Our server-room customers keep asking for a 17-inch rack console drawer: screen, keyboard and touchpad in one unit (1U) of a 19-inch rack, for the technician who has to work on a machine at the rack. They'd buy about 3,000 a year from us. It's a middle-priced product, so solid but not fancy. The screen is 1280 x 1024, fed by VGA. Keyboard and mouse go back to the server or switch by USB or PS/2, mains comes in through a C14 inlet, and there should be a USB-A port at the front.

The rack sets the outside: front no higher than 43.65 mm, body under 450 mm wide, ears 482.6 mm wide, M5 rack screws 465.1 mm apart across and 31.75 mm apart up the ear. Posts are 720 to 770 mm apart, measured over their outside faces. Units above have handles that stick out up to 50 mm from the posts, and the raised screen must miss them. It should lean at least 10 degrees past upright, stay at any angle and lift one-handed with under 50 N. People lean on things, so allow 100 N on the palm area or on the handle with the drawer fully out. Keys need 1.3 mm of travel or more, and with everything shut nothing above may come within 1 mm of their tops. Keep it under 12 kg with its mounting kit and under 30 W, in rooms from 10 to 35 °C. Fingers must not reach the mains, and metal panels must be earthed. One person should be able to take the drawer out from the front aisle without tools.

We're an ordinary equipment maker. Between our own shop and nearby suppliers we can get machining, castings, extrusions, welding, sheet work, plastics and rubber, finishing and circuit boards, plus anything in the usual catalogues.

The designer's answer:

## Sharing out 42.5 mm

The standard allows 43.65 mm, so I take 42.5 mm. The drawer is a tray with the screen in a lid over it:

- Tray, underside to deck top: 13.2 mm
- Gap, set by rubber bumpers: 4 mm
- Lid: 25.3 mm

The screen module is 10.5 mm thick. Behind it 11.3 mm stays free for plugs and cables.

Across the width, the lid is 390 mm and runs 3 mm clear of each side wall. Each wall is a channel, open outward, that houses a 15 mm slide and its bracket. The body comes to 442 mm.

## How far out, and how the screen stands

The lid turns on an axis 318 mm behind the drawer's front and opens 105 degrees. Its rearmost corner is then 413 mm behind the front. To keep 50 mm from the posts, whose faces lie 5 mm behind the stowed front, the stroke must be at least 413 + 50 - 5 = 458 mm. A catalogue slide gives 480 mm.

The lid is estimated at 3.1 kg, centred 178 mm from the axis: 3.1 x 9.81 x 0.178 = 5.4 N m when level, its worst position.

| Choice | Taken | Alternative | Why it loses |
|---|---|---|---|
| Screen and keyboard | Lid on one tray | Each on its own slides | A second pair beside the first adds 2 x 15 mm: 472 mm, over 450 |
| Slides | Three-member, 457 long | Two-member, same length | About three-quarters extension, 340 mm, against the 458 needed |
| Holding the lid | Friction hinges | Gas strut | Shut, it lies within the lid's depth with a lever near 12 mm: 5.4 / 0.012 = 450 N, pushing the lid open |
| Lid's back | Aluminium | Steel | 0.8 kg more on the back panel, adding 1.2 N m |
| Keys | Low caps on rubber domes | Full-height switches | Some 15 mm over a board top at 3.3 mm makes 18.3; the shut lid is at 17.2 |

## Hinges that hold and a stop that survives

In each hinge the lid's leaf is squeezed between two greased bronze washers by disc springs at 2,450 N. The washers are 18 mm across on an 8 mm shaft, so the mean radius is 6.5 mm. Torque is 0.12 x 2,450 x 0.0065 x 2 = 3.8 N m a hinge, 7.6 N m the pair, or 1.4 times the lid's moment. Lifting takes (7.6 + 5.4) / 0.349 = 37 N at the handle.

The springs are compressed 1.05 mm, so 0.1 mm of wear costs about a tenth of the torque. The washers are keyed to the shaft, so swinging the lid does not turn the nut.

At full opening, 100 N on the handle makes 35 N m. A lug on each lid leaf meets a bent flange on the tray leaf 13.4 mm from the axis: 35 / 2 / 0.0134 = 1,300 N each. That calls for hardened leaves.

The lid's heel swings within 15.9 mm of the axis. The deck lies 16.8 mm below it, so 0.9 mm remains.

## Keeping it shut and in the rack

A sprung ball in each side of the lid clicks into a hole in the tray's front cap. Lifting the handle frees it.

The steel strip across the lid's front carries two captive M5 thumbscrews. They enter threaded bosses on the front rail brackets by 5.2 mm and draw back 5.6 mm, so that undone they lie inside the strip. The bosses keep the strip 1 mm ahead of the rack screws' heads.

## Eighty-eight keys in a shallow tray

Each cap runs in a well of a moulded frame, its flange trapped beneath. It presses a silicone dome whose carbon pill meets the board after 1.5 mm. Under the flange there is 3.2 mm, so a cap struck at its edge makes contact before that edge lands. Space and Enter ride on bought wire stabilisers.

The key tops stand 3.0 mm below the shut lid. The deck holds the stack down on an insulating film.

## Mains at the back, cords that follow

A bay 74 mm deep behind the lid holds the inlet, an enclosed 12 V supply and the video board, under a screwed cover. Only low voltage crosses to the lid, in a harness that twists along the hinge axis. A magnet on the heel and a Hall switch sense the shut lid. Earth studs serve pan, deck, cover and the lid's back; toothed washers bond the side walls. The front caps, bezel and front strip have only plain screws, so the faces that these clamp are to be masked from the paint; the model doesn't mark them yet.

With the drawer out, the rear sockets stand 75 mm ahead of the posts, within reach from the aisle. The cords are tied to a two-link folding arm, whose front anchor comes off by two knurled screws.

## What each piece is made of, at 3,000 a year

| Pieces | Material | Process | What it asks of the shape |
|---|---|---|---|
| Pan, walls, rear cover, bezel | DC01 steel, 1.21 mm | Turret, brake, powder coat | One bend radius, bare earth points |
| Deck, caps; front strip | DC01, 1.21; 2.28 mm | Laser, brake where bent, powder coat | Countersinks shallower than the sheet, bare earth points |
| Back shell | 5052 aluminium, 1.21 mm | Turret, brake, powder coat | 0.3 mm of room round the bezel, bare earth points |
| Rail brackets; arm parts and panel brackets | Galvanised steel, 2.28; 1.21 mm | Laser or turret, brake; ream the arm's pin holes | No coat needed |
| Tray leaves | C45, 2.28 mm | Laser, brake, harden, nickel | Bend radius of 1.5 thicknesses |
| Lid leaves | 16MnCr5, 2.28 mm | Laser, case-harden, grind, nickel | Flat rubbing faces with grinding stock |
| Hinge shafts; thumbscrews | C45; free-cutting steel | Turn (shafts also milled), nickel | Sizes that come out of bar |
| Ferrules | 304 stainless | Turn, swage | A lip that closes behind the thread |
| Friction washers | Phosphor bronze | Stamp | Keyed bore |
| Handle | 304 rod, 6.35 mm | Bend, tap, polish | Straight ends |
| Caps, frame, buttons, surround, indicator strip | ABS | Injection mould | Draft, even walls, no undercuts |
| Dome mat | Silicone | Compression mould over the pills | Thin cones |
| Film, palm pads, gasket | PC, EPDM, foam | Steel-rule die | One thickness |
| Four boards | FR4 | Etch, place, reflow | Screws near the sockets |

Bought, mainly: screen module, supply, inlet, slides, touch sensor, sockets, switches, disc springs, ball catches, stabilisers, light pipes, clinch parts and screws.

## Building it up

1. Press studs and standoffs into the pan. Screw caps and inner slide members to the walls, then the walls to the pan.
2. Fit inlet, cord retainer, earth leads, supply, video board and USB board.
3. Lay the film. Drop the caps into their upturned frame, add the board with its mat, turn the keyboard over and lay it in.
4. Fit touchpad, buttons and indicators, then the deck and palm pads.
5. Build the lid with its hinges, screw it to the walls and plug in the harness.
6. Drop the rear cover over the harness. Add rails, brackets and cable arm.

## Verdict on the brief

| Target | Verdict |
|---|---|
| 43.65 high, under 450 wide | Met by the drawer: 42.5 and 442 mm. Cable arm to be tested |
| Rack ears and screws | Met: 482.6 mm, 465.1 and 31.75 mm |
| Posts 720 to 770 mm | Met: 708 to 786 mm |
| Screen clears 50 mm handles | Met: 72 mm from the posts |
| 10 degrees past upright | Met: 15 degrees |
| Stays at any angle | To be tested: 7.6 against 5.4 N m |
| Lift under 50 N | To be tested: 37 N once the catches let go |
| 100 N on palm area or handle | To be tested. Weight and hand make 206 N on slides rated 441 N a pair, but a hand on the palm pad's front edge bears far ahead of the slides' middle: 106 x 0.252 + 100 x 0.476 = 74 N m at the rails' front ends, against 441 x 0.252 = 111 N m |
| Key travel 1.3 mm | Met: 1.5 mm to contact |
| 1 mm over the keys | Met: 3.0 mm |
| Under 12 kg | Met: 10.8 kg, without cords |
| Under 30 W | To be tested: budget 25 W |
| 10 to 35 °C | To be tested; vents only, no fan |
| Mains out of reach, panels earthed | Bay laid out for IP20: sockets fill its USB-B openings, which at 13.5 x 12.5 mm would let a finger in. Front caps, bezel and front strip are bonded only through their plain screws, so the faces these clamp are to be masked from the paint. Both to be tested |
| Connections asked for | VGA, two USB-B, PS/2, C14 and front USB-A sockets fitted, and a 17-inch module of 1280 x 1024. Signals to be tested |
| Out from the front without tools | To be tested: the clip on the cable arm's front pin needs pliers, so the front anchor comes off instead, by two knurled screws. Their heads reach 26 mm from its web, past flanges 15.8 mm deep, which leaves the fingers 26 - 15.8 = 10 mm. Their grip is to be tested |
| Middle price | Not costed: parts and labour at 3,000 a year are to be added up before release |

Weak spots, of which the arm's droop and the lid stop stay open:

- The stowed arm's knee may droop an estimated 4.4 to 9.4 mm, and its pin ends 10.7 mm above the tray's underside. The arm's 5 mm pins run in holes reamed to 5.1 mm. Holes of 5.2 mm would tilt each link further, in its own flanges and in its anchor's, 26 mm high: 2 x 0.1 / 26 x 335 = 2.6 mm more at the knee. That makes up to 12 mm, or 1.3 mm below the tray. The droop is to be tried with all cords tied on; if it exceeds 10.7 mm, the pins need a closer fit.
- The arm's front pin lies just under the top of the unit. Where a unit above blocks it, the anchor's two knurled screws must come out instead.
- The 1,300 N at the lid stop assumes that both lugs land together. One alone would take 2,600 N: lug and flange are to be worked out for that, and made thicker if they fall short.
- The notches round the hinges are open, with 12 V at most behind them.
- Long sheet parts need their cut edges brushed by hand.

To the buyer: we release the drawer only when the lid stop has been worked out, the cost has been added up and all that is marked "to be tested" has passed, including the masked earth joints, the grip of the knurled screws and the droop of the loaded arm.

design.py (build123d, millimetres) builds the pieces and their assembly, and ends with product, the parts list, where each made piece names the folder of its shop programs. Its other words: bodies: what moves as one, the first standing still; joins: how the copies of a body hold; joints: a tree, each at 0 in the pose drawn; holds_by: the pair that keeps a setting, or hand, or load; stops: copies that meet at the end of a range; loops: pins that close a linkage; followers: pushed along until they touch; cables: drawn only; order: each copy with the way it comes from, and how far; show: about six seconds of the product at work; stands: false if it is held, hung or bolted down; mounted: what a wall, door or bench holds; part_of: the larger machine; yearly: how many are made in a year; spec: the ratings, loads, sizes and flows of such a product; tools: tool points with their payload. Part 1 of 2:

FILE: design.py
"""1U rack console drawer: 17-inch screen in a lid on friction hinges, keyboard and touchpad, drawn out on its rails."""

from build123d import *


MIN, MID, MAX = Align.MIN, Align.CENTER, Align.MAX
ON, UNDER = (MID, MID, MIN), (MID, MID, MAX)
CUT = Mode.SUBTRACT
UP, DOWN, RIGHT, LEFT, FRONT, BACK = (0, 0, 1), (0, 0, -1), (1, 0, 0), (-1, 0, 0), (0, -1, 0), (0, 1, 0)
SIDES = (-1, 1)

# Sheet metal: the inside radius of the housing's bends is one thickness
# Pieces too long for the tumbler are to have their cut edges brushed 0.2 to 0.5 at the bench, before any coat; they are drawn square
T, PLATE = 1.21, 2.28
BEND = 2 * T
sink_d, sink_hole, collar_h, standoff_d, post_d, stud_d, vent_d, vent_pitch = 5.4, 3.6, 1.1, 4.2, 5.41, 4, 4, 8

# Tray: x from the middle, y from the front, z from the underside
tray_half, web_x, depth, height = 221, 198, 410, 42.5
wall_front, cap_leg, cap_foot, low_row, high_row = 4, 45, 7, 8.2, 34.3
wall_window = (109, 32, 8)  # y, z, diameter
deck_half, deck_under, lip_low, pan_front = 196.5, 12, 0.8, 2.5
deck_top = deck_under + T
bay_front, cover_half, cover_tab = 336, 194, (370, 394)  # rear bay
cable_x, cable_z, cable_w, slot_w = -135, 27, 30, 13  # the harness crosses the hinge here

# Rack kit, placed as it lies with the drawer stowed
rack_width, rack_holes, rack_pitch = 482.6, 465.1, 15.875  # rack 19, 1U
slide_length, slide_front, slide_w, slide_h, stroke = 457, 8, 15, 35, 480
slide_x = web_x + T
post_front, rack_depth, rack_adjust = 5, 747, 78  # over the posts, 708 to 786
ear_w, boss_d, boss_l = 19, 7.1, 6  # the strip lands on a threaded boss, ahead of the rack screws' heads
front_ys, rear_ys, tail_ys = (30, 100), (330, 440), (425, 450)
arm_l, arm_h, arm_web, arm_eye, arm_gap, arm_step, arm_y, arm_span, pin_d = 340, 26, 10, 7, 12, 1.4, 480, 115, 5
arm_lift, anchor_lip = 5, 6.5  # the arm rides above its screws, so that its knee, drooping on the pins, clears the unit below
retainer_x, retainer_l = 188, 60

# Lid: x as the tray, y up the screen from the hinge axis, z toward the user
hinge_y, hinge_z, opening, bumper_h = 318, 30, 105, 4
LID = Pos(0, hinge_y, hinge_z) * Rot(180 - opening, 0, 0)
lid_half, lid_top, heel, nest = 195, 319, -11, 0.3  # nest: room for paint and bends between bezel and shell
bezel_half = lid_half - T - nest
face, back = hinge_z - deck_top - bumper_h, hinge_z - height
corner_x, corner_y = 187, 12  # the notch round each hinge
screen_y, window = 157.5, (340, 272)
panel, panel_z, gasket_t = (358.5, 296.5, 10.5), 5.3, 1.5  # module behind the bezel
catch_y, catch_d, ball_d, ball_x = 294, 10, 8, 193.9
menu_xs, menu_y, menu_d, lamp_x, menu_standoff = (66, 84, 102, 120, 140), -0.5, 7.5, 130.5, 14
menu_board_z = back + menu_standoff
lid_stud = Pos(-15, 0, back) * Rot(0, 0, 180)  # earth
notch_y, notch_z, clip_at, panel_plug = 8, 7, (-70, 0, -5), (-40, -100)  # the harness twists along the hinge axis
strip_t = PLATE
strip_y, strip_z = lid_top + strip_t, hinge_z - height / 2
rod_d, handle_span, handle_high, handle_r, handle_tap, handle_drill = 6.35, 101.6, 31, 10, 8, 10.5
ferrule_d, ferrule_h, ferrule_shank, ferrule_press, ferrule_bore, lip_d, lip_t, lip_stock = 8, 4.5, 7, 0.07, 5.3, 4.2, 1.2, 0.35
knob_d, knob_h, knurl_h, neck_d, neck_l, thumb_d, thumb_l = 12, 10, 6, 3.8, 6.8, 5, 12  # undone, the whole thread lies in the ferrule

# Hinge
shaft_d, flats, shaft_l, shaft_collar = 8, 6, 35, 15.5
hexagon, hexagon_play, rivet_d, rivet_stock = 10, 0.2, 12.3, 0.3  # riveting swells the stub into its hole
washer_d, washer_t, spring_packs, springs_h = 18, 1.9, 5, 14.2
stop_drop, stop_bend, lug, grind_stock = 14.5, 1.5 * PLATE, (7, 15), 0.19
lid_leaf_x = bezel_half - T - PLATE
washer_xs = (lid_leaf_x + PLATE + washer_t, lid_leaf_x)
collar_end = web_x - washer_xs[0]

# Keyboard
film_t, board_t, mat_t = 0.5, 1.6, 1
board_top = T + film_t + board_t
mat_top = board_top + mat_t
pitch, key_front, function_depth, key_travel = 19, 121, 14, 1.8
key_half, key_back = 7.5 * pitch, key_front + 5 * pitch + function_depth
key_h, key_ceiling, key_shoulder, stem_h, flange_t, lattice_top = 6.7, 5.5, 4, 3, 1, 8.1
key_room = 3.2  # under the flanges: a cap struck at its edge makes contact before that edge lands
dome_r, crown_r, crown_z, dome_wall, dome_preload = 4.5, 2.7, 3.2, 0.4, 0.1  # 0.3 across the cone: 0.65 N at 50 Shore A
pill_d, pill_t, pill_z = 3.5, 0.5, 1.6
peg_d, peg_hole, peg_h, guide_w, guide_h, slider_d, key_pin = 1.7, 2, 1.4, 6, 5, 4, 2.4
rim, frame = (151, 118.5, 237), (154, 116, 240)  # half width, front, back
cap_fillet, insert_fillet, frame_fillet = 0.6, 1.2, 1  # inside the mouldings: half their walls
KEY_WIDTH = {"Narrow key": 0.75, "Letter key": 1, "Tab key": 1.25, "Wide key": 1.5, "Shift key": 1.75, "Space bar": 6, "Enter key": 1, "Function key": 15 / 17}
KIND = dict(zip("nltwsbef", KEY_WIDTH))
ROWS = ("nlllbnnnnnnn", "tnlllllllllnsnn", "wlllllllllllnen", "tllllllllllln-n", "nllllllllllllwn", "f" * 17)  # from the front; - is the top of Enter
KEYS = []  # kind, x, y, row
for row, letters in enumerate(ROWS):
    edge = -key_half
    for letter in letters:
        wide = pitch * KEY_WIDTH[KIND.get(letter, "Tab key")]
        if letter in KIND:
            KEYS.append((KIND[letter], edge + wide / 2, key_front + row * pitch + (function_depth if letter == "f" else pitch) / 2, row))
        edge += wide
STEM = {"Enter key": (0, pitch / 2)}
STABILISED = {"Space bar": (95.25, 0), "Enter key": (23.8, -90)}  # span and direction of the wire
DOMES = [(x + dx, y + dy) for kind, x, y, _ in KEYS for dx, dy in [STEM.get(kind, (0, 0))]]
STABILISERS = {kind: Pos(*dome) * Rot(0, 0, STABILISED[kind][1]) for (kind, *_), dome in zip(KEYS, DOMES) if kind in STABILISED}
guides = {kind: [tuple((p * Pos(s * STABILISED[kind][0] / 2, 0)).position)[:2] for s in SIDES] for kind, p in STABILISERS.items()}
guide_ats = sum(guides.values(), [])
mat_pegs = [(k * 3.5 * pitch, key_front + row * pitch) for k in range(-2, 3) for row in (1, 4)]
frame_pegs = [(s * 100, frame[2] - 1) for s in SIDES]

# Touchpad, indicators and sockets
pad_half, pad_front, pad_sides, pad_back = 60.5, 26.5, (46, 106), 112.5
touch_y, touch_window, sensor_t, support_h = 78, (60, 41), 1.69, 7
click_y, click_back, click_spans = 47, 54, ((-35, -12), (-8, 8), (12, 35))
insert_ceiling, insert_top = 11, 13.5
indicator_at, indicator_size, lamp_xs, reset_x = (81, 264), (65.5, 16), (58.5, 73.5, 88.5), 103.5
hot_at, hot_d = (126.5, 262), 12
surround_pegs = [(s * (pad_half + 0.4), touch_y) for s in SIDES]
indicator_pegs = [(indicator_at[0] + s * (indicator_size[0] / 2 + 0.4), indicator_at[1]) for s in SIDES]
board_pegs = mat_pegs + guide_ats + frame_pegs + surround_pegs + indicator_pegs
tact_h, tact_travel, cap_play = 9.5, 0.25, 0.5  # the caps lie loose on their switches
click_z, hot_z, menu_z = (panel_under - cap_play - flange_t for panel_under in (insert_ceiling, deck_under, face - T))
palm_x, palm_y, palm_size, palm_t = 67, 12, (104.5, 102), 2
usb_x, usb_front, usb_standoff, usb_board = -148, 1.3, 3, (40, 26)
video_at, video_board, video_standoff = (-100, 376.5), (160, 63), 6
video_top = video_standoff + board_t
vga_x, usb_b_xs, ps2_xs, ps2_front = -52, (-86, -106), (-130, -152), depth - 1.5
supply_at, supply, inlet_at, recess_x = (65, 370), (78, 51, 28), (163, depth, 20.5), -5
pan_studs, cover_stud, deck_stud = [Pos(140, 358), Pos(178, 350) * Rot(0, 0, 90)], Pos(150, 372, height) * Rot(180, 0, 0), Pos(165, 328, deck_top) * Rot(180, 0, -90)  # earth
button_board_x, button_board = 95, (132, 16)
plugs = {"power": (-42, 351), "sensor": (-26, 368), "keyboard": (-68, 351), "usb": (-88, 351), "panel": (-118, 351), "backlight": (-142, 351), "menu": (-158, 351),
         "key board": (-68, 276), "touch": (-45, 88), "usb board": (usb_x, 26), "menu board": (40, 0)}  # cable sockets on the boards


def spots(way, points):
    """Places of screws: on the outer face, z out of the head."""
    return [Plane(p, z_dir=way).location for p in points]


def flank(x, way, points):
    """Such places on the left and the right side; way 1 for heads that face outward."""
    return {s: spots((s * way, 0, 0), [(s * x, y, z) for y, z in points]) for s in SIDES}


def both(places):
    return places[-1] + places[1]


# Fixings
deck_posts = [(s * x, y) for x, y in ((75, 100), (190, 210), (115, 22), (100, 323)) for s in SIDES]
usb_posts = [(usb_x + s * 15, 18) for s in SIDES]
video_posts = [(video_at[0] + s * 74, y) for s in SIDES for y in (351, 385)]
menu_posts = [(x, 0) for x in (55, 111, 153)]
deck_screws = spots(UP, [(*p, deck_top) for p in deck_posts])
wall_screws = flank(web_x + T, 1, [(y, low_row) for y in (15, 70, 170, 270, 385)])
cap_screws = flank(web_x - T, -1, [(12, high_row), (37, high_row)])
slide_ys = (60, 170, 278, 400)
slide_screws = flank(web_x, -1, [(y, height / 2) for y in slide_ys])
hinge_ys = (331, 346, 361)
hinge_screws = flank(web_x + T, 1, [(y, high_row) for y in hinge_ys])
tab_screws = flank(web_x + T, 1, [(sum(cover_tab) / 2, high_row)])
cover_screws = spots(UP, [(x, depth - low_row, height) for x in (-150, 0, 130)])
supply_screws = spots(DOWN, [(supply_at[0] + s * 27.5, supply_at[1], 0) for s in SIDES])
vga_locks = spots(BACK, [(vga_x + s * 12.5, depth, video_top + 6.3) for s in SIDES])
usb_screws = spots(UP, [(*p, usb_standoff + board_t) for p in usb_posts])
video_screws = spots(UP, [(*p, video_top) for p in video_posts])
leaf_ys = (25, 60)
leaf_screws = flank(lid_half, 1, [(y, 0) for y in leaf_ys])
shell_screws = flank(lid_half, 1, [(160, 0), (268, 0)])
heel_screws = spots(FRONT, [(s * 157, heel, back + low_row) for s in SIDES])
strip_screws = spots(BACK, [(s * 150, strip_y, 0) for s in SIDES])
handle_screws = spots(FRONT, [(s * handle_span / 2, lid_top - T, 0) for s in SIDES])
thumb_seats = spots(BACK, [(s * rack_holes / 2, strip_y, strip_z) for s in SIDES])
panel_screws = flank(panel[0] / 2 + T, 1, [(screen_y + s * 98, panel_z) for s in SIDES])
bracket_screws = {s: spots(DOWN, [(s * 171, screen_y + k * 70, back) for k in SIDES]) for s in SIDES}
menu_screws = spots(UP, [(*p, menu_board_z + board_t) for p in menu_posts])
retainer_screws = spots(BACK, [(retainer_x, depth, inlet_at[2])])
ear_x, anchor_ys = rack_holes / 2 - slide_x, [y - arm_y for y in tail_ys]
anchor_taps = spots(LEFT, [(slide_w, arm_y + arm_span + y, arm_step) for y in anchor_ys])


def section(corners, t=T, bend=T):
    """The section of bent sheet; corners are its outside line, counter-clockwise and square."""
    outside = [Vector(p) for p in corners]
    shifts = [Vector(a.Y - b.Y, b.X - a.X).normalized() * t for a, b in zip(outside, outside[1:])]
    inside = [p + u + v for p, u, v in zip(outside, [Vector(), *shifts], [*shifts, Vector()])]
    with BuildSketch() as outline:
        Polygon(*outside, *inside[::-1], align=None)
        for line, radius in ((outside, bend + t), (inside, bend)):
            fillet([outline.vertices().sort_by_distance(p)[0] for p in line[1:-1]], radius)
    return outline.sketch


def folded(along, start, end, corners, t=T, bend=T):
    """Bent sheet that runs along x or y."""
    plane = Plane.YZ.offset(start) if along == "x" else Plane.XZ.offset(-end)
    return Solid.extrude(plane * section(corners, t, bend).face(), plane.z_dir * (end - start))


def holes(places, d, reach=4):
    with Locations(*places):
        Cylinder(d / 2, 2 * reach, mode=CUT)


def countersinks(places):
    holes(places, sink_hole)
    with Locations(*places):
        Cone(sink_hole / 2, sink_d / 2, (sink_d - sink_hole) / 2, align=UNDER, mode=CUT)


def collars(places, under=T):
    """Drawn collars, tapped M3, in the sheet that lies so far under the screw heads."""
    places = [p * Pos(0, 0, -under) for p in places]
    with Locations(*places):
        Cylinder((3 + T) / 2, T + collar_h, align=UNDER)
    holes(places, 3)


def openings(places, *size):
    with Locations(*places):
        Box(*size, mode=CUT)


def vents(plane, across, rows):
    holes([plane.location * p for p in GridLocations(vent_pitch, vent_pitch, across, rows).local_locations], vent_d, BEND)


def handed(part, side):
    return part if side > 0 else part.mirror(Plane.YZ)


def pegs(places, d=peg_d):
    """They locate a piece on the keyboard board."""
    with Locations(*places):
        Cylinder(d / 2, peg_h, align=UNDER)


def field(half, front, rear, z=0):
    """A rectangle about x = 0."""
    return Face.make_rect(2 * half, rear - front, Plane((0, (front + rear) / 2, z)))


def grown(outline, amount, z=0):
    return Pos(0, 0, z) * Face(outline.outer_wire().offset_2d(amount, kind=Kind.INTERSECTION))


def hollow(outline, ceiling, radius, draft=1):
    """Cores a moulding out from below, with a fillet between walls and ceiling."""
    with BuildPart(mode=Mode.PRIVATE) as core:
        extrude(outline, ceiling, taper=draft)
        fillet(core.edges().group_by(Axis.Z)[-1], radius)
    add(core.part, mode=CUT)


# Tray

def make_base_pan():
    with BuildPart() as pan:
        add(folded("y", cap_foot + 1, depth - BEND, [(-web_x, deck_under), (-web_x, 0), (web_x, 0), (web_x, deck_under)]))
        add(folded("x", BEND - web_x, web_x - BEND, [(pan_front, deck_under), (pan_front, 0), (depth, 0), (depth, height - T), (depth - 13, height - T)]))  # the deck lies on the flanges
        openings([(usb_x, pan_front, 0)], 16, 2 * (BEND + 1), height)
        collars(both(wall_screws) + cover_screws)
        collars(retainer_screws, 0)
        countersinks(supply_screws)
        holes(deck_posts, post_d)
        holes(usb_posts + video_posts, standoff_d)
        holes(pan_studs, stud_d)
        openings([inlet_at], 31.5, 6, 27.5)  # IEC 60320 C14 with fuse
        openings([(vga_x, depth, video_top + 6.3)], 18.8, 6, 11)  # DE-15, mounted from behind
        holes(vga_locks, 3.2)
        openings([(x, depth, video_top + 5.7) for x in usb_b_xs], 13.5, 6, 12.5)  # USB-B
        holes(spots(BACK, [(x, depth, video_top + 6.5) for x in ps2_xs]), 13)  # mini-DIN 6
        vents(Plane.XZ.shift_origin((supply_at[0], 0, 21)).offset(-depth), 12, 3)
    return pan.part


def make_wall(side):
    with BuildPart() as wall:
        add(folded("y", wall_front, depth, [(tray_half, height), (web_x, height), (web_x, 0), (tray_half, 0)]))
        holes(wall_screws[1] + tab_screws[1], 3.4)
        holes(hinge_screws[1], 4.5)
        holes(spots(RIGHT, [(web_x, *wall_window[:2])]), wall_window[2])
        countersinks(slide_screws[1])
        collars(cap_screws[1])
    return handed(wall.part, side)


def make_front_cap(side):
    with BuildPart() as cap:
        with BuildSketch():
            add(section([(web_x - T, cap_leg), (web_x - T, 0), (tray_half, 0)]))
        extrude(amount=height)
        with Locations((web_x, cap_foot, 0)):  # the pan's flange passes here
            Box(2 * BEND, cap_leg, deck_top, align=(MID, MIN, MIN), mode=CUT)
        countersinks(cap_screws[1])
        holes(spots(RIGHT, [(web_x, hinge_y - catch_y, hinge_z)]), 5.6)  # seat of the ball catch
    return handed(cap.part, side)


def make_deck():
    with BuildPart() as deck:
        add(folded("x", -deck_half, deck_half, [(bay_front + 2, deck_top), (0, deck_top), (0, lip_low)]))
        extrude(field(web_x - 0.3, cap_leg + 1, bay_front + 2, deck_under), T)
        with BuildSketch(Plane.XY.offset(deck_under)):
            add(grown(field(*rim), 0.3))
            add(grown(touchpad_outline(), 0.3))
            with Locations(indicator_at):
                SlotOverall(indicator_size[0] + 0.6, indicator_size[1] + 0.6)
            with Locations(hot_at):
                Circle(hot_d / 2 + 0.3)
        extrude(amount=T, mode=CUT)
        openings([(usb_x, 0, deck_top)], 15, 8, 18.4)  # USB-A
        openings([(-110, 0, lip_low)], 36, 4, 1.6)
        countersinks(deck_screws)
        holes([deck_stud], stud_d)
    return deck.part


def make_rear_cover():
    with BuildPart() as cover:
        add(folded("x", -cover_half, cover_half, [(depth, height), (bay_front, height), (bay_front, deck_top)]))
        add(folded("y", *cover_tab, [(web_x, 29.5), (web_x, height), (-web_x, height), (-web_x, 29.5)]))
        for front, rear in ((bay_front + 2 * BEND, cover_tab[0] - 2), (cover_tab[1] + 2, depth)):
            extrude(field(web_x - 0.3, front, rear, height - T), T)
        collars(both(tab_screws))
        countersinks(cover_screws)
        openings([(cable_x, bay_front, deck_top)], slot_w, 4, 2 * (cable_z - deck_top) + slot_w)  # open below: it drops over the plugged harness
        holes([cover_stud], stud_d)
        holes(spots(FRONT, [(0, bay_front, hinge_z)]), 6.4)
        for x in (supply_at[0], video_at[0]):
            vents(Plane((x, supply_at[1], height)), 12, 4)
    return cover.part


def make_palm_pad():
    with BuildPart() as pad:
        with BuildSketch() as outline:
            Rectangle(*palm_size, align=MIN)
            fillet(outline.vertices().sort_by_distance((0, 0))[0], 35)
            fillet([v for v in outline.vertices() if v.X > palm_size[0] - 1 or v.Y > palm_size[1] - 1], 2)
        extrude(amount=palm_t)
    return pad.part


# Rack kit: x from the side wall outward, z from the slide's middle

def rack_bracket(corners, ear_y):
    """The bent strip and its ear, slotted for the rack's M5 screws."""
    with BuildPart() as bracket:
        with BuildSketch():
            add(section(corners, PLATE, PLATE))
        extrude(amount=slide_h / 2, both=True)
        with BuildSketch(Plane.XZ.offset(-ear_y)):
            with Locations((rack_width / 2 - slide_x, 0)):
                RectangleRounded(ear_w, height, 2, align=(MAX, MID))
        extrude(amount=-PLATE)
        with BuildSketch(Plane.XZ.offset(-ear_y)):
            with Locations([(ear_x, s * rack_pitch) for s in SIDES]):
                SlotOverall(8, 5.6)
        extrude(amount=-PLATE, mode=CUT)
    return bracket.part


def make_front_bracket():
    ear_y = post_front - PLATE
    with BuildPart() as bracket:
        add(rack_bracket([(slide_w, front_ys[1] + 12), (slide_w, ear_y), (ear_x - 5, ear_y)], ear_y))
        holes(spots(FRONT, [(ear_x, ear_y, 0)]), boss_d)
        holes(spots(RIGHT, [(slide_w, y, 0) for y in front_ys]), 4.5)
    return bracket.part


def make_rear_bracket():
    ear_y = post_front + rack_depth
    with BuildPart() as bracket:
        add(rack_bracket([(ear_x - 5, ear_y + PLATE), (slide_w, ear_y + PLATE), (slide_w, rear_ys[0] - rack_adjust / 2 - 12)], ear_y))
        with BuildSketch(Plane.YZ.offset(slide_w)):
            with Locations([(y, 0) for y in rear_ys]):
                SlotCenterToCenter(rack_adjust, 4.5)
        extrude(amount=PLATE, mode=CUT)
        holes(anchor_taps, 3)
    return bracket.part


def arm_channel(start, end, pins, ties):
    """A channel along y whose flanges end in eyes; the cords are tied to its web."""
    with BuildPart() as channel:
        add(folded("y", start, end, [(arm_eye, arm_h / 2), (-arm_web, arm_h / 2), (-arm_web, -arm_h / 2), (arm_eye, -arm_h / 2)]))
        with BuildSketch(Plane.XY.offset(arm_h / 2 - T), Plane.XY.offset(-arm_h / 2)):
            for y in pins:
                SlotCenterPoint((0, y - arm_gap if y > end else y + arm_gap), (0, y), 2 * arm_eye)
        extrude(amount=T)
        holes([(0, y, 0) for y in pins], pin_d + 0.1, arm_h)  # reamed through both flanges after bending
        openings([(-arm_web, y, s * 5) for y in ties for s in SIDES], 2 * BEND, 6, 2.5)
    return channel.part


def make_arm_link():
    return arm_channel(arm_gap, arm_l - arm_gap, (0, arm_l), [arm_l * k / 6 for k in (1, 3, 5)])


def make_arm_anchor():
    with BuildPart() as anchor:
        add(arm_channel(anchor_ys[0] - 7, -arm_gap, (0,), [anchor_ys[1] + 10]))
        holes(spots(RIGHT, [(-arm_web, y, -arm_lift) for y in anchor_ys]), 3.4)
        with Locations((anchor_lip - arm_web, anchor_ys[1] + 9, -arm_h / 2)):  # beside the screws the lower flange leaves room for the driver
            Box(arm_h, 2 * arm_h, 2 * BEND, align=(MIN, MAX, MID), mode=CUT)
    return anchor.part

# Lid

def make_bezel():
    half = bezel_half
    with BuildPart() as bezel:
        add(folded("y", corner_y, lid_top - BEND, [(half, -9.5), (half, face), (-half, face), (-half, -9.5)]))
        add(folded("x", BEND - half, half - BEND, [(lid_top, back + T), (lid_top, face), (corner_y, face)]))
        add(folded("x", -corner_x, corner_x, [(corner_y, face), (heel, face), (heel, -10)]))
        openings([(0, screen_y, face)], *window, 4)
        openings([(cable_x, heel, -10)], cable_w, 4, 2 * (notch_z + 10))
        holes([(x, menu_y, face) for x in menu_xs], menu_d + 0.5)
        holes([(lamp_x, menu_y, face)], 2)
        holes(both(flank(half, 1, [(catch_y, 0)])), catch_d)
        holes(both(leaf_screws) + heel_screws, 3.4)
        holes(handle_screws, 4.5)
        collars(both(shell_screws), T + nest)
        collars(strip_screws, strip_t)
    return bezel.part

def make_back_shell():
    with BuildPart() as shell:
        add(folded("y", corner_y, lid_top - 2 * nest, [(-lid_half, face - T), (-lid_half, back), (lid_half, back), (lid_half, face - T)]))
        add(folded("x", -corner_x, corner_x, [(heel + T, 0.5), (heel + T, back), (corner_y, back)]))
        openings([(s * lid_half, catch_y, face) for s in SIDES], 4, 30, 2 * face + 13)
        openings([(cable_x, heel, back)], cable_w, 2 * (notch_y - heel), 30)
        countersinks(both(leaf_screws) + both(shell_screws) + both(bracket_screws))
        collars(heel_screws)
        holes([(*p, back) for p in menu_posts], standoff_d)
        holes([lid_stud], stud_d)
        for y in (50, 265):
            vents(Plane((0, y, back)), 36, 2)
    return shell.part


def make_panel_bracket():
    x = panel[0] / 2 + T
    with BuildPart() as bracket:
        add(folded("y", screen_y - 106, screen_y + 106, [(165, back + T), (x, back + T), (x, panel_z + 4.5)]))
        holes(panel_screws[1], 3.4)
        collars(bracket_screws[1])
    return bracket.part


def make_panel_gasket():
    with BuildPart() as gasket:
        with BuildSketch():
            RectangleRounded(window[0] + 16, window[1] + 16, 2)
            RectangleRounded(window[0] + 2, window[1] + 2, 1, mode=CUT)
        extrude(amount=gasket_t)
    return gasket.part


def make_front_strip():
    with BuildPart() as strip:
        with BuildSketch(Plane.XZ.offset(-strip_y)):
            with Locations((0, strip_z)):
                RectangleRounded(rack_width, height, 1.5)
            with Locations([(s * rack_holes / 2, back) for s in SIDES]):
                RectangleRounded(12, 22, 2, mode=CUT)  # over the upper rack screw
        extrude(amount=strip_t)
        holes(thumb_seats, ferrule_shank)
        holes(handle_screws, 4.5, 5)
        countersinks(strip_screws)
    return strip.part


def make_handle():
    top = handle_high - rod_d / 2
    with BuildPart() as handle:
        with BuildLine(Plane.XZ):
            FilletPolyline((-handle_span / 2, 0), (-handle_span / 2, top), (handle_span / 2, top), (handle_span / 2, 0), radius=handle_r)
        with BuildSketch(Plane((-handle_span / 2, 0, 0))):
            Circle(rod_d / 2)
        sweep()
        ends = [(s * handle_span / 2, 0, 0) for s in SIDES]  # tapped M4
        holes(ends, 4, handle_tap)
        holes(ends, 3.3, handle_drill)
    return handle.part


def make_ferrule(swaged=True):
    with BuildPart() as ferrule:
        Cylinder(ferrule_d / 2, ferrule_h + (0 if swaged else lip_stock), align=ON)
        Cylinder((ferrule_shank + ferrule_press) / 2, strip_t, align=UNDER)
        chamfer(ferrule.edges().filter_by(GeomType.CIRCLE).sort_by(Axis.Z)[0], 0.3)
        holes([(0, 0, 0)], lip_d if swaged else ferrule_bore, 2 * ferrule_h)  # the lip is swaged in behind the screw's thread
        holes([(0, 0, 0)], ferrule_bore, ferrule_h - lip_t)
    return ferrule.part


def make_thumbscrew():
    r, neck, tip = knob_d / 2, neck_d / 2, thumb_d / 2  # M5, into the boss of the front bracket
    with BuildPart() as screw:
        with BuildSketch(Plane.XZ):
            Polygon((0, -thumb_l), (tip - 0.6, -thumb_l), (tip, 0.6 - thumb_l), (tip, -neck_l), (neck, -neck_l), (neck, 0), (r - 1.5, 0), (r - 0.3, 1.2),
                    (r - 0.3, knob_h - knurl_h - 0.3), (r, knob_h - knurl_h), (r, knob_h - 0.5), (r - 0.5, knob_h), (0, knob_h), align=None)
        revolve()
    return screw.part


# Hinges

def keyed(play=0):
    return Circle(shaft_d / 2 + play, mode=Mode.PRIVATE) & Rectangle(2 * shaft_d, flats + 2 * play, mode=Mode.PRIVATE)


def make_tray_leaf(side):
    with BuildPart() as leaf:
        with BuildSketch(Plane.YZ) as outline:
            with Locations((-11.5, -8)):
                Rectangle(60, 19, align=MIN)
            fillet(outline.vertices().group_by(Axis.X)[0].sort_by(Axis.Y)[-1], 11)
            fillet(outline.vertices().group_by(Axis.X)[-1], 2)
            RegularPolygon(hexagon / 2, 6, major_radius=False, mode=CUT)
        extrude(amount=-PLATE)
        add(folded("y", -11.5, 0, [(-9.3, -stop_drop), (0, -stop_drop), (0, -8)], PLATE, stop_bend))  # the stop at full opening
        holes(spots(RIGHT, [(0, y - hinge_y, high_row - hinge_z) for y in hinge_ys]), 4)
        with Locations(Plane.YZ):
            Cone(hexagon / 2 - 0.1, rivet_d / 2, (rivet_d - hexagon) / 2 + 0.1, align=UNDER, mode=CUT)
    return handed(leaf.part, side)


def make_lid_leaf(stock=0):
    with BuildPart() as leaf:
        with BuildSketch(Plane.YZ.offset(-stock)):
            Circle(10)
            with Locations((30, 0)):
                SlotOverall(76, 16)
            Rectangle(*lug, rotation=opening - 180, align=(MIN, MAX))  # the lug that meets the stop
            Circle(shaft_d / 2 + 0.1, mode=CUT)
            with Locations([(y, 0) for y in leaf_ys]):
                Circle(3 / 2, mode=CUT)
        extrude(amount=PLATE + 2 * stock)
    return leaf.part


def make_hinge_shaft(riveted=True):
    with BuildPart() as shaft:
        with Locations((0, 0, PLATE)):
            Cylinder(shaft_d / 2, shaft_l - PLATE, align=ON)  # M8 at the free end
        chamfer(shaft.edges().sort_by(Axis.Z)[-1], 0.9)
        openings([(0, s * flats, 0) for s in SIDES], shaft_d, flats, 3 * shaft_l)
        with Locations((0, 0, PLATE)):
            Cylinder(shaft_collar / 2, collar_end - PLATE, align=ON)
        with BuildSketch(Plane.XY.offset(PLATE)):
            RegularPolygon((hexagon - (0 if riveted else hexagon_play)) / 2, 6, major_radius=False)
        extrude(amount=-PLATE - (0 if riveted else rivet_stock))
        if riveted:
            Cone(rivet_d / 2, hexagon / 2 - 0.1, (rivet_d - hexagon) / 2 + 0.1, align=ON)
    return shaft.part


def make_friction_washer():
    with BuildPart() as washer:
        with BuildSketch():
            Circle(washer_d / 2)
            add(keyed(0.05), mode=CUT)
        extrude(amount=washer_t)
    return washer.part



def key_outline(kind, inset, radius, z=0):
    w, d = pitch * KEY_WIDTH[kind] / 2 - inset, (function_depth if kind == "Function key" else pitch) / 2 - inset
    with BuildSketch(Plane.XY.offset(z)) as outline:
        Rectangle(2 * w, 2 * d)
        if kind == "Enter key":
            Polygon((w, d), (w, pitch + d), (-w - pitch / 4, pitch + d), (-w - pitch / 4, pitch - d), (-w, pitch - d), (-w, d), align=None)
        fillet(outline.vertices(), radius)
    return outline.sketch.face()


def make_key(kind):
    with BuildPart() as key:
        extrude(key_outline(kind, 0.25, 1.5), flange_t)
        extrude(key_outline(kind, 1.2, 1.8, flange_t), key_shoulder - flange_t, taper=1)
        extrude(key.faces().sort_by(Axis.Z)[-1], key_h - key_shoulder, taper=15)
        hollow(key_outline(kind, 2.4, 1), key_ceiling, cap_fillet, draft=3)
        with Locations((*STEM.get(kind, (0, 0)), key_ceiling)):
            Box(5.4, 1.1, stem_h, align=UNDER)  # a cross stem on the dome
            Box(1.1, 5.4, stem_h, align=UNDER)
            if kind in STABILISED:
                with PolarLocations(STABILISED[kind][0] / 2, 2, STABILISED[kind][1]):
                    Cylinder(key_pin / 2, stem_h, align=UNDER)
    return key.part


def make_key_frame():
    ledge, under, groove = deck_under - board_top, mat_t + key_room + flange_t, lattice_top - 1.6
    lattice = (key_half + 1, key_front - 1, key_back + 1)
    with BuildPart() as body:
        extrude(field(*frame), ledge, taper=1)
        inside = grown(field(*frame), -2)
        hollow(inside.fillet_2d(1.5 * frame_fillet, inside.vertices()), groove, frame_fillet)
        extrude(field(*lattice, groove), groove - under, dir=DOWN)
        extrude(field(*rim, ledge), T)
        loft([field(*lattice, lattice_top), grown(field(*rim), -1, ledge + T)], mode=CUT)
        wells = {kind: extrude(key_outline(kind, 1, 2, under), lattice_top - under, taper=1, mode=Mode.PRIVATE) for kind in KEY_WIDTH}
        add([Pos(x, y) * wells[kind] for kind, x, y, _ in KEYS], mode=CUT)
        pegs(frame_pegs)
    return body.part


def mat_outline():
    return grown(field(*frame), -3.5)


def make_dome_mat():  # 50 Shore A, moulded over a carbon pill under each dome
    top, seat = mat_t + key_room + key_ceiling - stem_h + dome_preload, pill_z + pill_t
    with BuildPart() as dome:
        with BuildSketch(Plane.XZ):
            Polygon((0, seat), (pill_d / 2, seat), (1.9, crown_z), (crown_r - dome_wall, crown_z), (dome_r - dome_wall, mat_t), (dome_r, mat_t), (crown_r, crown_z),
                    (crown_r - 0.1, top), (1.6, top), (1.5, 4.4), (0, 4.4), align=None)
        revolve()
    with BuildPart() as mat:
        extrude(mat_outline(), mat_t)
        holes(DOMES, 2 * (dome_r - dome_wall))
        with Locations(DOMES):
            add(dome.part)
        openings([(0, y, 0) for y in {round(y, 1) for _, y in DOMES}], 2 * key_half, 1.5, 0.6)  # air channels
        openings(guide_ats, guide_w + 1.5, guide_w + 1.5, 3 * mat_t)
        pegs(mat_pegs, peg_hole)
    return mat.part


def keyboard_sheet(thickness, seats=()):
    with BuildPart() as sheet:
        with BuildSketch() as outline:
            add([field(frame[0] + 2, frame[1] - 2, 282), field(82, pad_front - 4, frame[1])])
            fillet(outline.vertices(), 3)
        extrude(amount=thickness)
        holes(deck_posts[:2], post_d + 0.2)
        if seats:
            holes(seats, peg_hole)
    return sheet.part


def make_insulator():
    return keyboard_sheet(film_t)


def make_keyboard_board():
    return keyboard_sheet(board_t, board_pegs)


def small_board(size, centre, posts, legs=()):
    with BuildPart() as board:
        with BuildSketch():
            with Locations(centre):
                RectangleRounded(*size, 2)
        extrude(amount=board_t)
        holes(posts, 3.2)
        for x, y, span, d in legs:  # of the sockets
            holes({(x + s * span / 2, y) for s in SIDES}, d)
    return board.part


def make_usb_board():
    return small_board(usb_board, (usb_x, pan_front + 1.5 + usb_board[1] / 2), usb_posts, [(usb_x, usb_front + 10.3, 13.1, 2.3)])


def make_video_board():
    legs = [(vga_x, depth - 6.5, 25, 3.2), *[(x, depth - 10.3, 12, 2.3) for x in usb_b_xs], *[(x, ps2_front - 4.7, 0, 2.3) for x in ps2_xs]]
    return small_board(video_board, video_at, video_posts, legs)


def make_button_board():
    return small_board(button_board, (button_board_x, 0), menu_posts)


# Touchpad, indicators and buttons

def touchpad_outline():
    with BuildSketch() as outline:
        with BuildLine():
            front = ThreePointArc((-pad_half, pad_sides[0]), (0, pad_front), (pad_half, pad_sides[0]))
            rear = ThreePointArc((pad_half, pad_sides[1]), (0, pad_back), (-pad_half, pad_sides[1]))
            Line(front @ 1, rear @ 0)
            Line(rear @ 1, front @ 0)
        make_face()
        fillet(outline.vertices(), 3)
    return outline.face()


def indicator_outline():
    with BuildSketch() as outline:
        with Locations(indicator_at):
            SlotOverall(*indicator_size)
    return outline.face()


def click_outline(k):
    """A touchpad button; its front edge follows the surround's."""
    x0, x1 = click_spans[k]
    with BuildSketch() as outline:
        Polygon((x0, pad_front), (x1, pad_front), (x1, click_back), (x0, click_back), align=None)
        with Locations((0, 10)):
            add(touchpad_outline(), mode=Mode.INTERSECT)
        fillet(outline.vertices(), 2)
    return outline.face()


def insert(outline, feet):
    """A moulding that stands on the keyboard board, its ledge under the deck and its top in the deck's window."""
    with BuildPart() as body:
        extrude(grown(outline, 1.6), deck_under - board_top, taper=1)
        extrude(Pos(0, 0, deck_under - board_top) * outline, insert_top - deck_under)
        hollow(grown(outline, -0.8), insert_ceiling - board_top, insert_fillet)
        pegs(feet)
    return body.part


def make_touchpad_surround():
    with BuildPart() as surround:
        add(insert(touchpad_outline(), surround_pegs))
        openings([(0, touch_y, insert_top - board_top)], *touch_window, 6)
        openings([(0, touch_y, insert_ceiling - board_top)], touch_window[0] + 4.4, touch_window[1] + 4.4, 2 * (deck_under - insert_ceiling))
        extrude([grown(click_outline(k), 0.25, insert_ceiling - board_top) for k in range(3)], 3, mode=CUT)
    return surround.part


def make_indicator_strip():
    with BuildPart() as strip:
        add(insert(indicator_outline(), indicator_pegs))
        holes([(x, indicator_at[1], insert_top - board_top) for x in (*lamp_xs, reset_x)], 2)
    return strip.part


def button(outline, ceiling, wall):
    """A cap whose flange is trapped under its panel, and whose ceiling sits on a switch."""
    with BuildPart() as cap:
        extrude(grown(outline, 1), flange_t)
        extrude(outline, ceiling + wall, taper=1)
        fillet(cap.edges().group_by(Axis.Z)[-1], wall / 2)
        hollow(grown(outline, -1.2), ceiling, cap_fillet)
    return cap.part


def make_click_button(k):
    return button(click_outline(k), board_top + tact_h - click_z, 1.3)


def make_hot_key():
    ceiling = board_top + tact_h - hot_z
    with BuildPart() as cap:
        add(button(Face(Wire.make_circle(hot_d / 2)), ceiling, 2))
        with Locations((0, 0, ceiling - 2)):
            add(ring(5.7, 3.7, 2))  # round the plunger
    return cap.part


def make_menu_button():
    return button(Face(Wire.make_circle(menu_d / 2)), menu_board_z + board_t + tact_h - menu_z, 1.4)


# Bought parts

slide_taps = spots(LEFT, [(0, y, 0) for y in slide_ys + tail_ys])
rail_taps = spots(RIGHT, [(slide_w, y, 0) for y in front_ys + rear_ys])
panel_taps = [Pos(0, -screen_y, -panel_z) * p * Pos(0, 0, -T) for p in both(panel_screws)]
vga_taps = [Pos(-vga_x, -depth, -video_top) * p for p in vga_locks]
supply_taps = [Pos(-supply_at[0], -supply_at[1], 0) * p for p in supply_screws]


def turned(*profile):
    with BuildPart() as part:
        with BuildSketch(Plane.XZ):
            Polygon(*profile, align=None)
        revolve()
    return part.part


def ring(outside, bore, length):
    return turned((bore / 2, 0), (outside / 2, 0), (outside / 2, length), (bore / 2, length))


def screw(d, length, head, cross=True):
    """head: its outline from the shank to the axis."""
    with BuildPart() as part:
        add(turned((0, -length), (d / 2 - 0.35, -length), (d / 2, 0.35 - length), *head))
        with Locations((0, 0, head[-1][1])):
            if cross:
                Box(0.7 * d, 0.2 * d, 0.8 * d, mode=CUT)
                Box(0.2 * d, 0.7 * d, 0.8 * d, mode=CUT)
        if not cross:
            with BuildSketch(Plane.XY.offset(head[-1][1])):
                RegularPolygon(d * 0.31, 6, major_radius=False)
            extrude(amount=-0.33 * d, mode=CUT)
    return part.part


def pan_screw(d, length, head_d, head_h):
    return screw(d, length, [(d / 2, 0), (head_d / 2, 0), (head_d / 2, 0.45 * head_h), (0.3 * head_d, head_h), (0, head_h)])


def toothed_screw(length):
    """Its captive toothed washer bites through the paint and bonds the panel."""
    return screw(3, length, [(1.5, 0), (3, 0), (3, 0.4), (2.8, 0.4), (2.8, 1.5), (1.7, 2.8), (0, 2.8)])


def button_screw(d, length):
    return screw(d, length, [(r * d, z * d) for r, z in ((0.5, 0), (0.95, 0), (0.95, 0.08), (0.8, 0.32), (0.39, 0.55), (0, 0.55))], cross=False)


def flat_screw(length):
    return screw(3, length, [(1.5, -0.9), (sink_hole / 2, -0.9), (sink_d / 2, 0), (0, 0)])


def nut(d, across, h, insert_h=0):
    with BuildPart() as part:
        with BuildSketch():
            RegularPolygon(across / 2, 6, major_radius=False)
        extrude(amount=h)
        Cylinder(0.45 * across, h + insert_h, align=ON)
        holes([(0, 0, 0)], d, h + insert_h)
    return part.part


def make_slide(member):
    """0 inner, 1 middle, 2 outer; x from the wall outward."""
    web, x0, x1, half = ((0, 0, 8, 9), (10, 3.2, 13, 13.5), (13.5, 5, slide_w, slide_h / 2))[member]
    balls = [[(x, s * z) for s in SIDES] for x, z in ((5.5, 10.3), (9, 14.7))]
    with BuildPart() as slide:
        with BuildSketch(Plane.XZ.offset(-slide_front)):
            with Locations((x0, 0)):
                Rectangle(x1 - x0, 2 * half, align=(MIN, MID))
                Rectangle(x1 - x0, 2 * half - (3 if member == 2 else 4), align=(MIN, MID), mode=CUT)
            with Locations((web, 0)):
                Rectangle(1.5, 2 * half, align=(MIN, MID))
            if member > 0:
                with Locations(balls[member - 1]):
                    Circle(2)
            if member < 2:
                with Locations(balls[member]):
                    Circle(2.04, mode=CUT)
        extrude(amount=-slide_length)
        if member == 0:
            with Locations(slide_taps):
                Cylinder(2.5, 3.5, align=UNDER)
            holes(slide_taps, 3)
        if member == 2:
            with Locations(rail_taps):
                Cylinder(3, 3, align=UNDER)
            holes(rail_taps, 4)
    return slide.part


def make_stabiliser(kind):
    """Two guides and the wire that keeps their sliders level; z from the board."""
    span = STABILISED[kind][0]
    ends = [(s * span / 2, 0) for s in SIDES]
    with BuildPart() as unit:
        with BuildLine(Plane.XY.offset(mat_t + 0.7)):
            FilletPolyline(ends[0], (-span / 2, dome_r + 1.2), (span / 2, dome_r + 1.2), ends[1], radius=1)
        with BuildSketch(Plane((*ends[0], mat_t + 0.7), z_dir=BACK)):
            Circle(0.5)
        sweep()
        with Locations(ends):
            Box(guide_w, guide_w, guide_h, align=ON)
        holes([(*p, guide_h) for p in ends], slider_d + 0.1, guide_h - 0.5)
        pegs(ends, peg_hole + 0.1)
    return unit.part


def make_grommet():
    """A saddle in the cover's slot; z from the harness."""
    low = cable_z - deck_top
    with BuildPart() as saddle:
        with Locations((0, 0, -low)):
            Box(slot_w + 4, T + 3, low + slot_w / 2 + 2, align=ON)
            Box(2 * slot_w, T, 2 * low, align=ON, mode=CUT)
            Box(slot_w, T, low + slot_w / 2, align=ON)
            Box(slot_w - 3, 2 * BEND, low + slot_w / 2 - 1.5, align=ON, mode=CUT)
    return saddle.part


def make_cord_retainer():
    """Its ring closes round the mains cord, behind the plug; from its screw."""
    cord = (inlet_at[0] + recess_x - retainer_x, retainer_l, 0)
    with BuildPart() as retainer:
        with Locations((-6.5, 0, 0)):
            Box(11.5, 2, 10, align=(MIN, MIN, MID))
            Box(2, retainer_l, 10, align=(MIN, MIN, MID))
        with Locations(cord):
            Box(-4.5 - cord[0], 3, 10, align=(MIN, MIN, MID))
            Cylinder(6.5, 6, rotation=(90, 0, 0))
        holes(spots(BACK, [cord]), 7)
        holes(spots(BACK, [(0, 0, 0)]), 3.4)
    return retainer.part


def make_panel():
    with BuildPart() as module:
        Box(*panel)
        openings([(0, 0, panel[2] / 2)], window[0] + 1.5, window[1] + 1.5, 0.6)
        holes(panel_taps, 3, 5)
        with Locations((*panel_plug, -panel[2] / 2)):
            Box(8, 30, 3, align=UNDER)
    return module.part


def make_supply():
    with BuildPart() as unit:
        Box(*supply, align=ON)
        with Locations((supply[0] / 2, 0, 4)):
            Box(14, 40, 14, align=(MIN, MID, MIN))  # five covered terminals, 7.62 apart
        holes(supply_taps, 3, 3.5)
    return unit.part

def make_inlet():
    """IEC 60320 C14, on its side, with the fuse drawer beside it; z points out."""
    with BuildPart() as inlet:
        with BuildSketch():
            RectangleRounded(34.5, 30.5, 2)
        extrude(amount=2)
        Box(31.2, 27.2, 19, align=UNDER)
        with BuildSketch(Plane.XZ):  # the two snap arms
            Polygon((-15.6, -12), (15.6, -12), (16.3, -T), (-16.3, -T), align=None)
        extrude(amount=4, both=True)
        openings([(s * 14.2, 0, -5) for s in SIDES], 1.2, 10, 10)
        openings([(s * 15.5, k * 4.5, -5) for s in SIDES for k in SIDES], 2, 1, 10)
        openings([(s * 15.5, 0, -0.2) for s in SIDES], 2, 10, 0.4)
        with BuildSketch(Plane((recess_x, 0, 2))) as recess:
            Rectangle(16.3, 24.25)
            chamfer(recess.vertices().group_by(Axis.X)[0], 4.5)
        extrude(amount=-17, mode=CUT)
        openings([(9, 0, 2)], 8, 22, 1)
        for x, y, length in ((-3, -7, 12), (-3, 7, 12), (-7, 0, 15)):
            with Locations((x, y, -25)):
                Box(4, 2, length + 10, align=ON)
    return inlet.part


def make_usb_socket():
    """USB-A, mouth 12.5 x 5.1; y from the mouth, z from the board."""
    with BuildPart() as socket:
        Box(13.1, 14, 6.7, align=(MID, MIN, MIN))
        with Locations((0, 0, 3.85)):
            Box(14.4, 0.6, 7, align=(MID, MIN, MID))
            Box(12.5, 18, 5.1, mode=CUT)
        with Locations((0, 0.4, 4.9)):
            Box(11.1, 9, 1.8, align=(MID, MIN, MID))
    return socket.part

def make_ps2_socket():
    """Mini-DIN 6; y from the mouth, z from the board."""
    with BuildPart() as socket:
        Box(14, 13, 13, align=(MID, MAX, MIN))
        with BuildSketch(Plane.XZ.shift_origin((0, 0, 6.5))):
            Circle(4.9)
            Circle(4, mode=CUT)
            with PolarLocations(2.6, 6):
                Circle(0.5)
        extrude(amount=7, mode=CUT)
    return socket.part


def make_usb_b_socket():
    """USB-B, mouth 8.5 x 7.8; y from the mouth, z from the board."""
    with BuildPart() as socket:
        Box(12, 16, 11, align=(MID, MAX, MIN))
        with BuildSketch(Plane.XZ.shift_origin((0, 0, 5.7))) as mouth:
            Rectangle(8.5, 7.8)
            chamfer(mouth.vertices().group_by(Axis.Y)[-1], 1.9)
        extrude(amount=9, mode=CUT)
        with Locations((0, -0.8, 5.7)):
            Box(5.6, 9, 3.2, align=(MID, MAX, MID))
    return socket.part


def make_vga_socket():
    """DE-15, shell 16.3 x 7.9, screw locks 25 apart; y from the flange, z from the board."""
    face_on = Plane((0, 0, 6.3), x_dir=LEFT, z_dir=BACK)
    with BuildPart() as socket:
        Box(30.8, 8.5, 12.6, align=(MID, MAX, MIN))
        with BuildSketch(face_on) as shell:
            Trapezoid(17.3, 7.9, 80, rotation=180)
            fillet(shell.vertices(), 2.4)
            with Locations([(2.3 * k + (0.9 if row == 0 else -0.3), 2 * row) for k in range(-2, 3) for row in (-1, 0, 1)]):
                Circle(0.55, mode=CUT)
        extrude(amount=6)
        holes(vga_taps, 2.85, 5)
    return socket.part


def make_tact_switch():
    with BuildPart() as switch:
        Box(6, 6, 3.5, align=ON)
        holes([(0, 0, 3.5)], 3.6, 1.5 + tact_travel)
    return switch.part


def make_edge_guard():
    """x along the sheet's edge, y into the sheet, z from its middle."""
    with BuildPart() as guard:
        with Locations((0, 1.2, 0)):
            Box(cable_w - 1, 3.6, T + 1.2)
        Box(cable_w, 4, T, align=(MID, MIN, MID), mode=CUT)
    return guard.part


def make_cable_clip():
    """x along the cables, z from their middle."""
    with BuildPart() as clip:
        with Locations((0, 0, back + T - clip_at[2])):
            Box(16, 14, 1.2, align=ON)
        with Locations(Plane.YZ.offset(-3)):
            add(ring(11, 8.5, 6))
        openings([(0, 0, 5)], 8, 2, 4)
    return clip.part


def make_earth_lug():
    with BuildPart() as lug:
        Cylinder(4.5, 0.8, align=ON)
        Box(13, 4, 0.8, align=(MIN, MID, MIN))
        holes([(0, 0, 0)], 4.3)
    return lug.part


def on_hinge(x):
    """On the hinge axis, left and right, z pointing inward."""
    return [Plane((s * x, hinge_y, hinge_z), x_dir=BACK, z_dir=(-s, 0, 0)).location for s in SIDES]


def lid(places):
    return [LID * p for p in places]


def keys(kind):
    cap = make_key(kind)
    return [Pos(x, y, mat_top + key_room) * cap for k, x, y, _ in KEYS if k == kind]


click_ats = [(sum(span) / 2, click_y) for span in click_spans]
switches = [Pos(*p, board_top) for p in (*click_ats, hot_at)] + lid([Pos(x, menu_y, menu_board_z + board_t) for x in menu_xs])
rails = [Pos(s * slide_x, 0, height / 2) * Rot(0, 90 - 90 * s, 0) for s in SIDES]
rack = [Pos(0, stroke) * p for p in rails]
drawer_pin = Vector(arm_web - slide_x, arm_y, height / 2 + arm_lift)
rack_pin = drawer_pin + (-slide_w, stroke + arm_span, -arm_step)
reach = rack_pin - drawer_pin + (0, 0, arm_step)
knee_pin = drawer_pin + reach / 2 + reach.normalized().cross(Vector(UP)) * (arm_l ** 2 - reach.length ** 2 / 4) ** 0.5
arm_links = [Plane(a + (0, 0, lift), x_dir=(b - a).cross(Vector(UP)), z_dir=UP).location for a, b, lift in ((knee_pin, drawer_pin, arm_step), (drawer_pin + reach, knee_pin, 0))]
arm_pins = [Pos(p + (0, 0, arm_h / 2 + arm_step)) for p in (drawer_pin, knee_pin, rack_pin)]
pin_grip = arm_h + arm_step + 0.2
catches = lid(both(flank(bezel_half, 1, [(catch_y, 0)])))
earth_studs = [pan_studs[0], LID * lid_stud, pan_studs[1], cover_stud, deck_stud]
earth_lugs = [p * Pos(0, 0, T) for p in earth_studs] + [pan_studs[0] * Pos(0, 0, T + 4) * Rot(0, 0, -90)]
screen_at = LID * Pos(0, screen_y, panel_z)

if __name__ == "__main__":
    flat, long_pan = flat_screw(5), pan_screw(3, 6, 5.6, 2.4)
    pan_head, toothed, button_head = pan_screw(3, 4, 5.6, 2.4), toothed_screw(4), button_screw(4, 4)
    waves = [(4.1 + 3.4 * (k % 2 == 0), k * springs_h / spring_packs) for k in range(spring_packs + 1)]
    springs = turned(*waves, *[(r + 0.5, z) for r, z in waves[::-1]])
    pin = turned((0, -30), (2.2, -30), (2.5, -29.7), (2.5, -pin_grip - 0.75), (2, -pin_grip - 0.75), (2, -pin_grip), (2.5, -pin_grip), (2.5, 0), (4, 0), (4, 1.5), (0, 1.5))
    slider = Pos(0, 0, key_travel + 0.5) * ring(slider_d, key_pin - 0.1, mat_t + key_room + key_ceiling - key_travel - 0.5)
    catch = turned((0, -12), (5.05, -12), (5.05, 0), (5.5, 0), (5.5, 1.5), (4.03, 1.5), (4.03, -6.6), (0, -6.6))
    pipe = turned((0, -8), (1.025, -8), (1.025, 0), (1.3, 0), (1, 0.3), (0, 0.3))
    hand_screw = turned((0, -4), (1.15, -4), (1.5, -3.65), (1.5, 0), (3, 0), (3, 14), (5, 14), (5, 25.5), (4.5, 26), (0, 26))  # its head stands out past the anchor's flanges
    pad, bracket, leaf = make_palm_pad(), make_panel_bracket(), make_lid_leaf()
    assembly = Compound(children=[
        Pos() * make_base_pan(),  # Base pan-1
        Pos() * make_wall(-1),  # Left wall-1
        Pos() * make_wall(1),  # Right wall-1
        Pos() * make_front_cap(-1),  # Left cap-1
        Pos() * make_front_cap(1),  # Right cap-1
        Pos() * make_deck(),  # Deck-1
        Pos() * make_rear_cover(),  # Rear cover-1
        Pos(-palm_x, palm_y, deck_top + palm_t) * Rot(0, 180, 0) * pad,  # Palm pad-1
        Pos(palm_x, palm_y, deck_top) * pad,  # Palm pad-2
        *[p * make_slide(0) for p in rails],  # Inner slide
        *[Pos(0, stroke / 2) * p * make_slide(1) for p in rails],  # Middle slide
        *[p * make_slide(2) for p in rack],  # Outer slide
        *[p * make_front_bracket() for p in rack],  # Front bracket
        *[p * make_rear_bracket() for p in rack],  # Rear bracket
        *[p * Pos(ear_x, post_front, 0) * Rot(90, 0, 0) * ring(boss_d, thumb_d, boss_l) for p in rack],  # Rail standoff
        *[p * tap * Pos(0, 0, PLATE) * button_screw(4, 5) for p in rack for tap in rail_taps],  # Rail screw
        *[p * Plane((ear_x, y, s * rack_pitch), z_dir=way).location * button_screw(5, 12)
          for y, way in ((post_front - PLATE, FRONT), (post_front + rack_depth + PLATE, BACK)) for p in rack for s in SIDES],  # Rack screw
        *[Pos(p) * make_arm_anchor() for p in (drawer_pin, rack_pin)],  # Arm anchor
        *[s * pan_head for s in spots(RIGHT, [rack_pin + (T - arm_web, y, -arm_lift) for y in anchor_ys])],  # Anchor screw
        *[s * hand_screw for s in spots(RIGHT, [drawer_pin + (T - arm_web, y, -arm_lift) for y in anchor_ys])],  # Hand screw
        *[p * make_arm_link() for p in arm_links],  # Arm link
        *[p * pin for p in arm_pins],  # Arm pin
        *[p * Pos(0, 0, -pin_grip - 0.7) * (ring(9, 4, 0.7) - Pos(4, 0) * Box(8, 3.4, 2)) for p in arm_pins],  # Arm clip
        Pos(retainer_x, depth, inlet_at[2]) * make_cord_retainer(),  # Cord retainer-1
        retainer_screws[0] * Pos(0, 0, 2) * long_pan,  # Retainer screw-1
        *[Pos(*p) * ring(post_d, 3, deck_under) for p in deck_posts],  # Deck standoff
        *[Pos(*p) * ring(standoff_d, 3, usb_standoff) for p in usb_posts],  # USB standoff
        *[Pos(*p) * ring(standoff_d, 3, video_standoff) for p in video_posts],  # Video standoff
        *[p * flat for p in deck_screws],  # Deck screw
        *[p * toothed for p in both(wall_screws)],  # Wall screw
        *[p * flat for p in both(cap_screws)],  # Cap screw
        *[p * flat for p in both(slide_screws)],  # Slide screw
        *[p * toothed for p in both(tab_screws)],  # Tab screw
        *[p * flat for p in cover_screws],  # Cover screw
        *[p * flat_screw(4) for p in supply_screws],  # Supply screw
        *[p * pan_head for p in usb_screws],  # USB screw
        *[p * long_pan for p in video_screws],  # Video screw
        *[p * (nut(2.85, 4.8, 4.8) + Cylinder(2.85 / 2, 5, align=UNDER) + Cylinder(2, 0.8, align=ON)) for p in vga_locks],  # Screw lock
        Pos(*supply_at, T) * make_supply(),  # Power supply-1
        Pos(inlet_at) * Rot(-90, 0, 0) * make_inlet(),  # Mains inlet-1
        *[p * Cylinder(stud_d / 2, 10, align=ON) for p in earth_studs],  # Earth stud
        *[p * make_earth_lug() for p in earth_lugs],  # Earth lug
        *[p * Pos(0, 0, 0.8) * nut(4, 7, 3.2) for p in earth_lugs],  # Earth nut
        Pos(0, 0, video_standoff) * make_video_board(),  # Video board-1
        *[Pos(x, ps2_front, video_top) * make_ps2_socket() for x in ps2_xs],  # PS2 socket
        *[Pos(x, depth, video_top) * make_usb_b_socket() for x in usb_b_xs],  # USB B socket
        Pos(vga_x, depth - T, video_top) * make_vga_socket(),  # VGA socket-1
        Pos(0, 0, usb_standoff) * make_usb_board(),  # USB board-1
        Pos(usb_x, usb_front, usb_standoff + board_t) * make_usb_socket(),  # USB socket-1
        Pos(0, bay_front, hinge_z) * Rot(90, 0, 0) * turned((0, -19), (3, -19), (3, 0), (4.5, 0), (4.5, 0.8), (0, 0.8)),  # Stow sensor-1
        Pos(0, bay_front + T, hinge_z) * Rot(-90, 0, 0) * nut(6, 10, 5.2),  # Sensor nut-1
        Pos(cable_x, bay_front + T / 2, cable_z) * make_grommet(),  # Grommet-1
        Pos(0, 0, T) * make_insulator(),  # Insulator-1
        Pos(0, 0, T + film_t) * make_keyboard_board(),  # Keyboard board-1
        Pos(0, 0, board_top) * make_dome_mat(),  # Dome mat-1
        *[Pos(*p, board_top + pill_z) * Cylinder(pill_d / 2, pill_t, align=ON) for p in DOMES],  # Contact pill
        Pos(0, 0, board_top) * STABILISERS["Space bar"] * make_stabiliser("Space bar"),  # Space stabiliser-1
        Pos(0, 0, board_top) * STABILISERS["Enter key"] * make_stabiliser("Enter key"),  # Enter stabiliser-1
        *[Pos(*p, board_top) * slider for p in guides["Space bar"]],  # Space slider
        *[Pos(*p, board_top) * slider for p in guides["Enter key"]],  # Enter slider
        Pos(0, 0, board_top) * make_key_frame(),  # Key frame-1
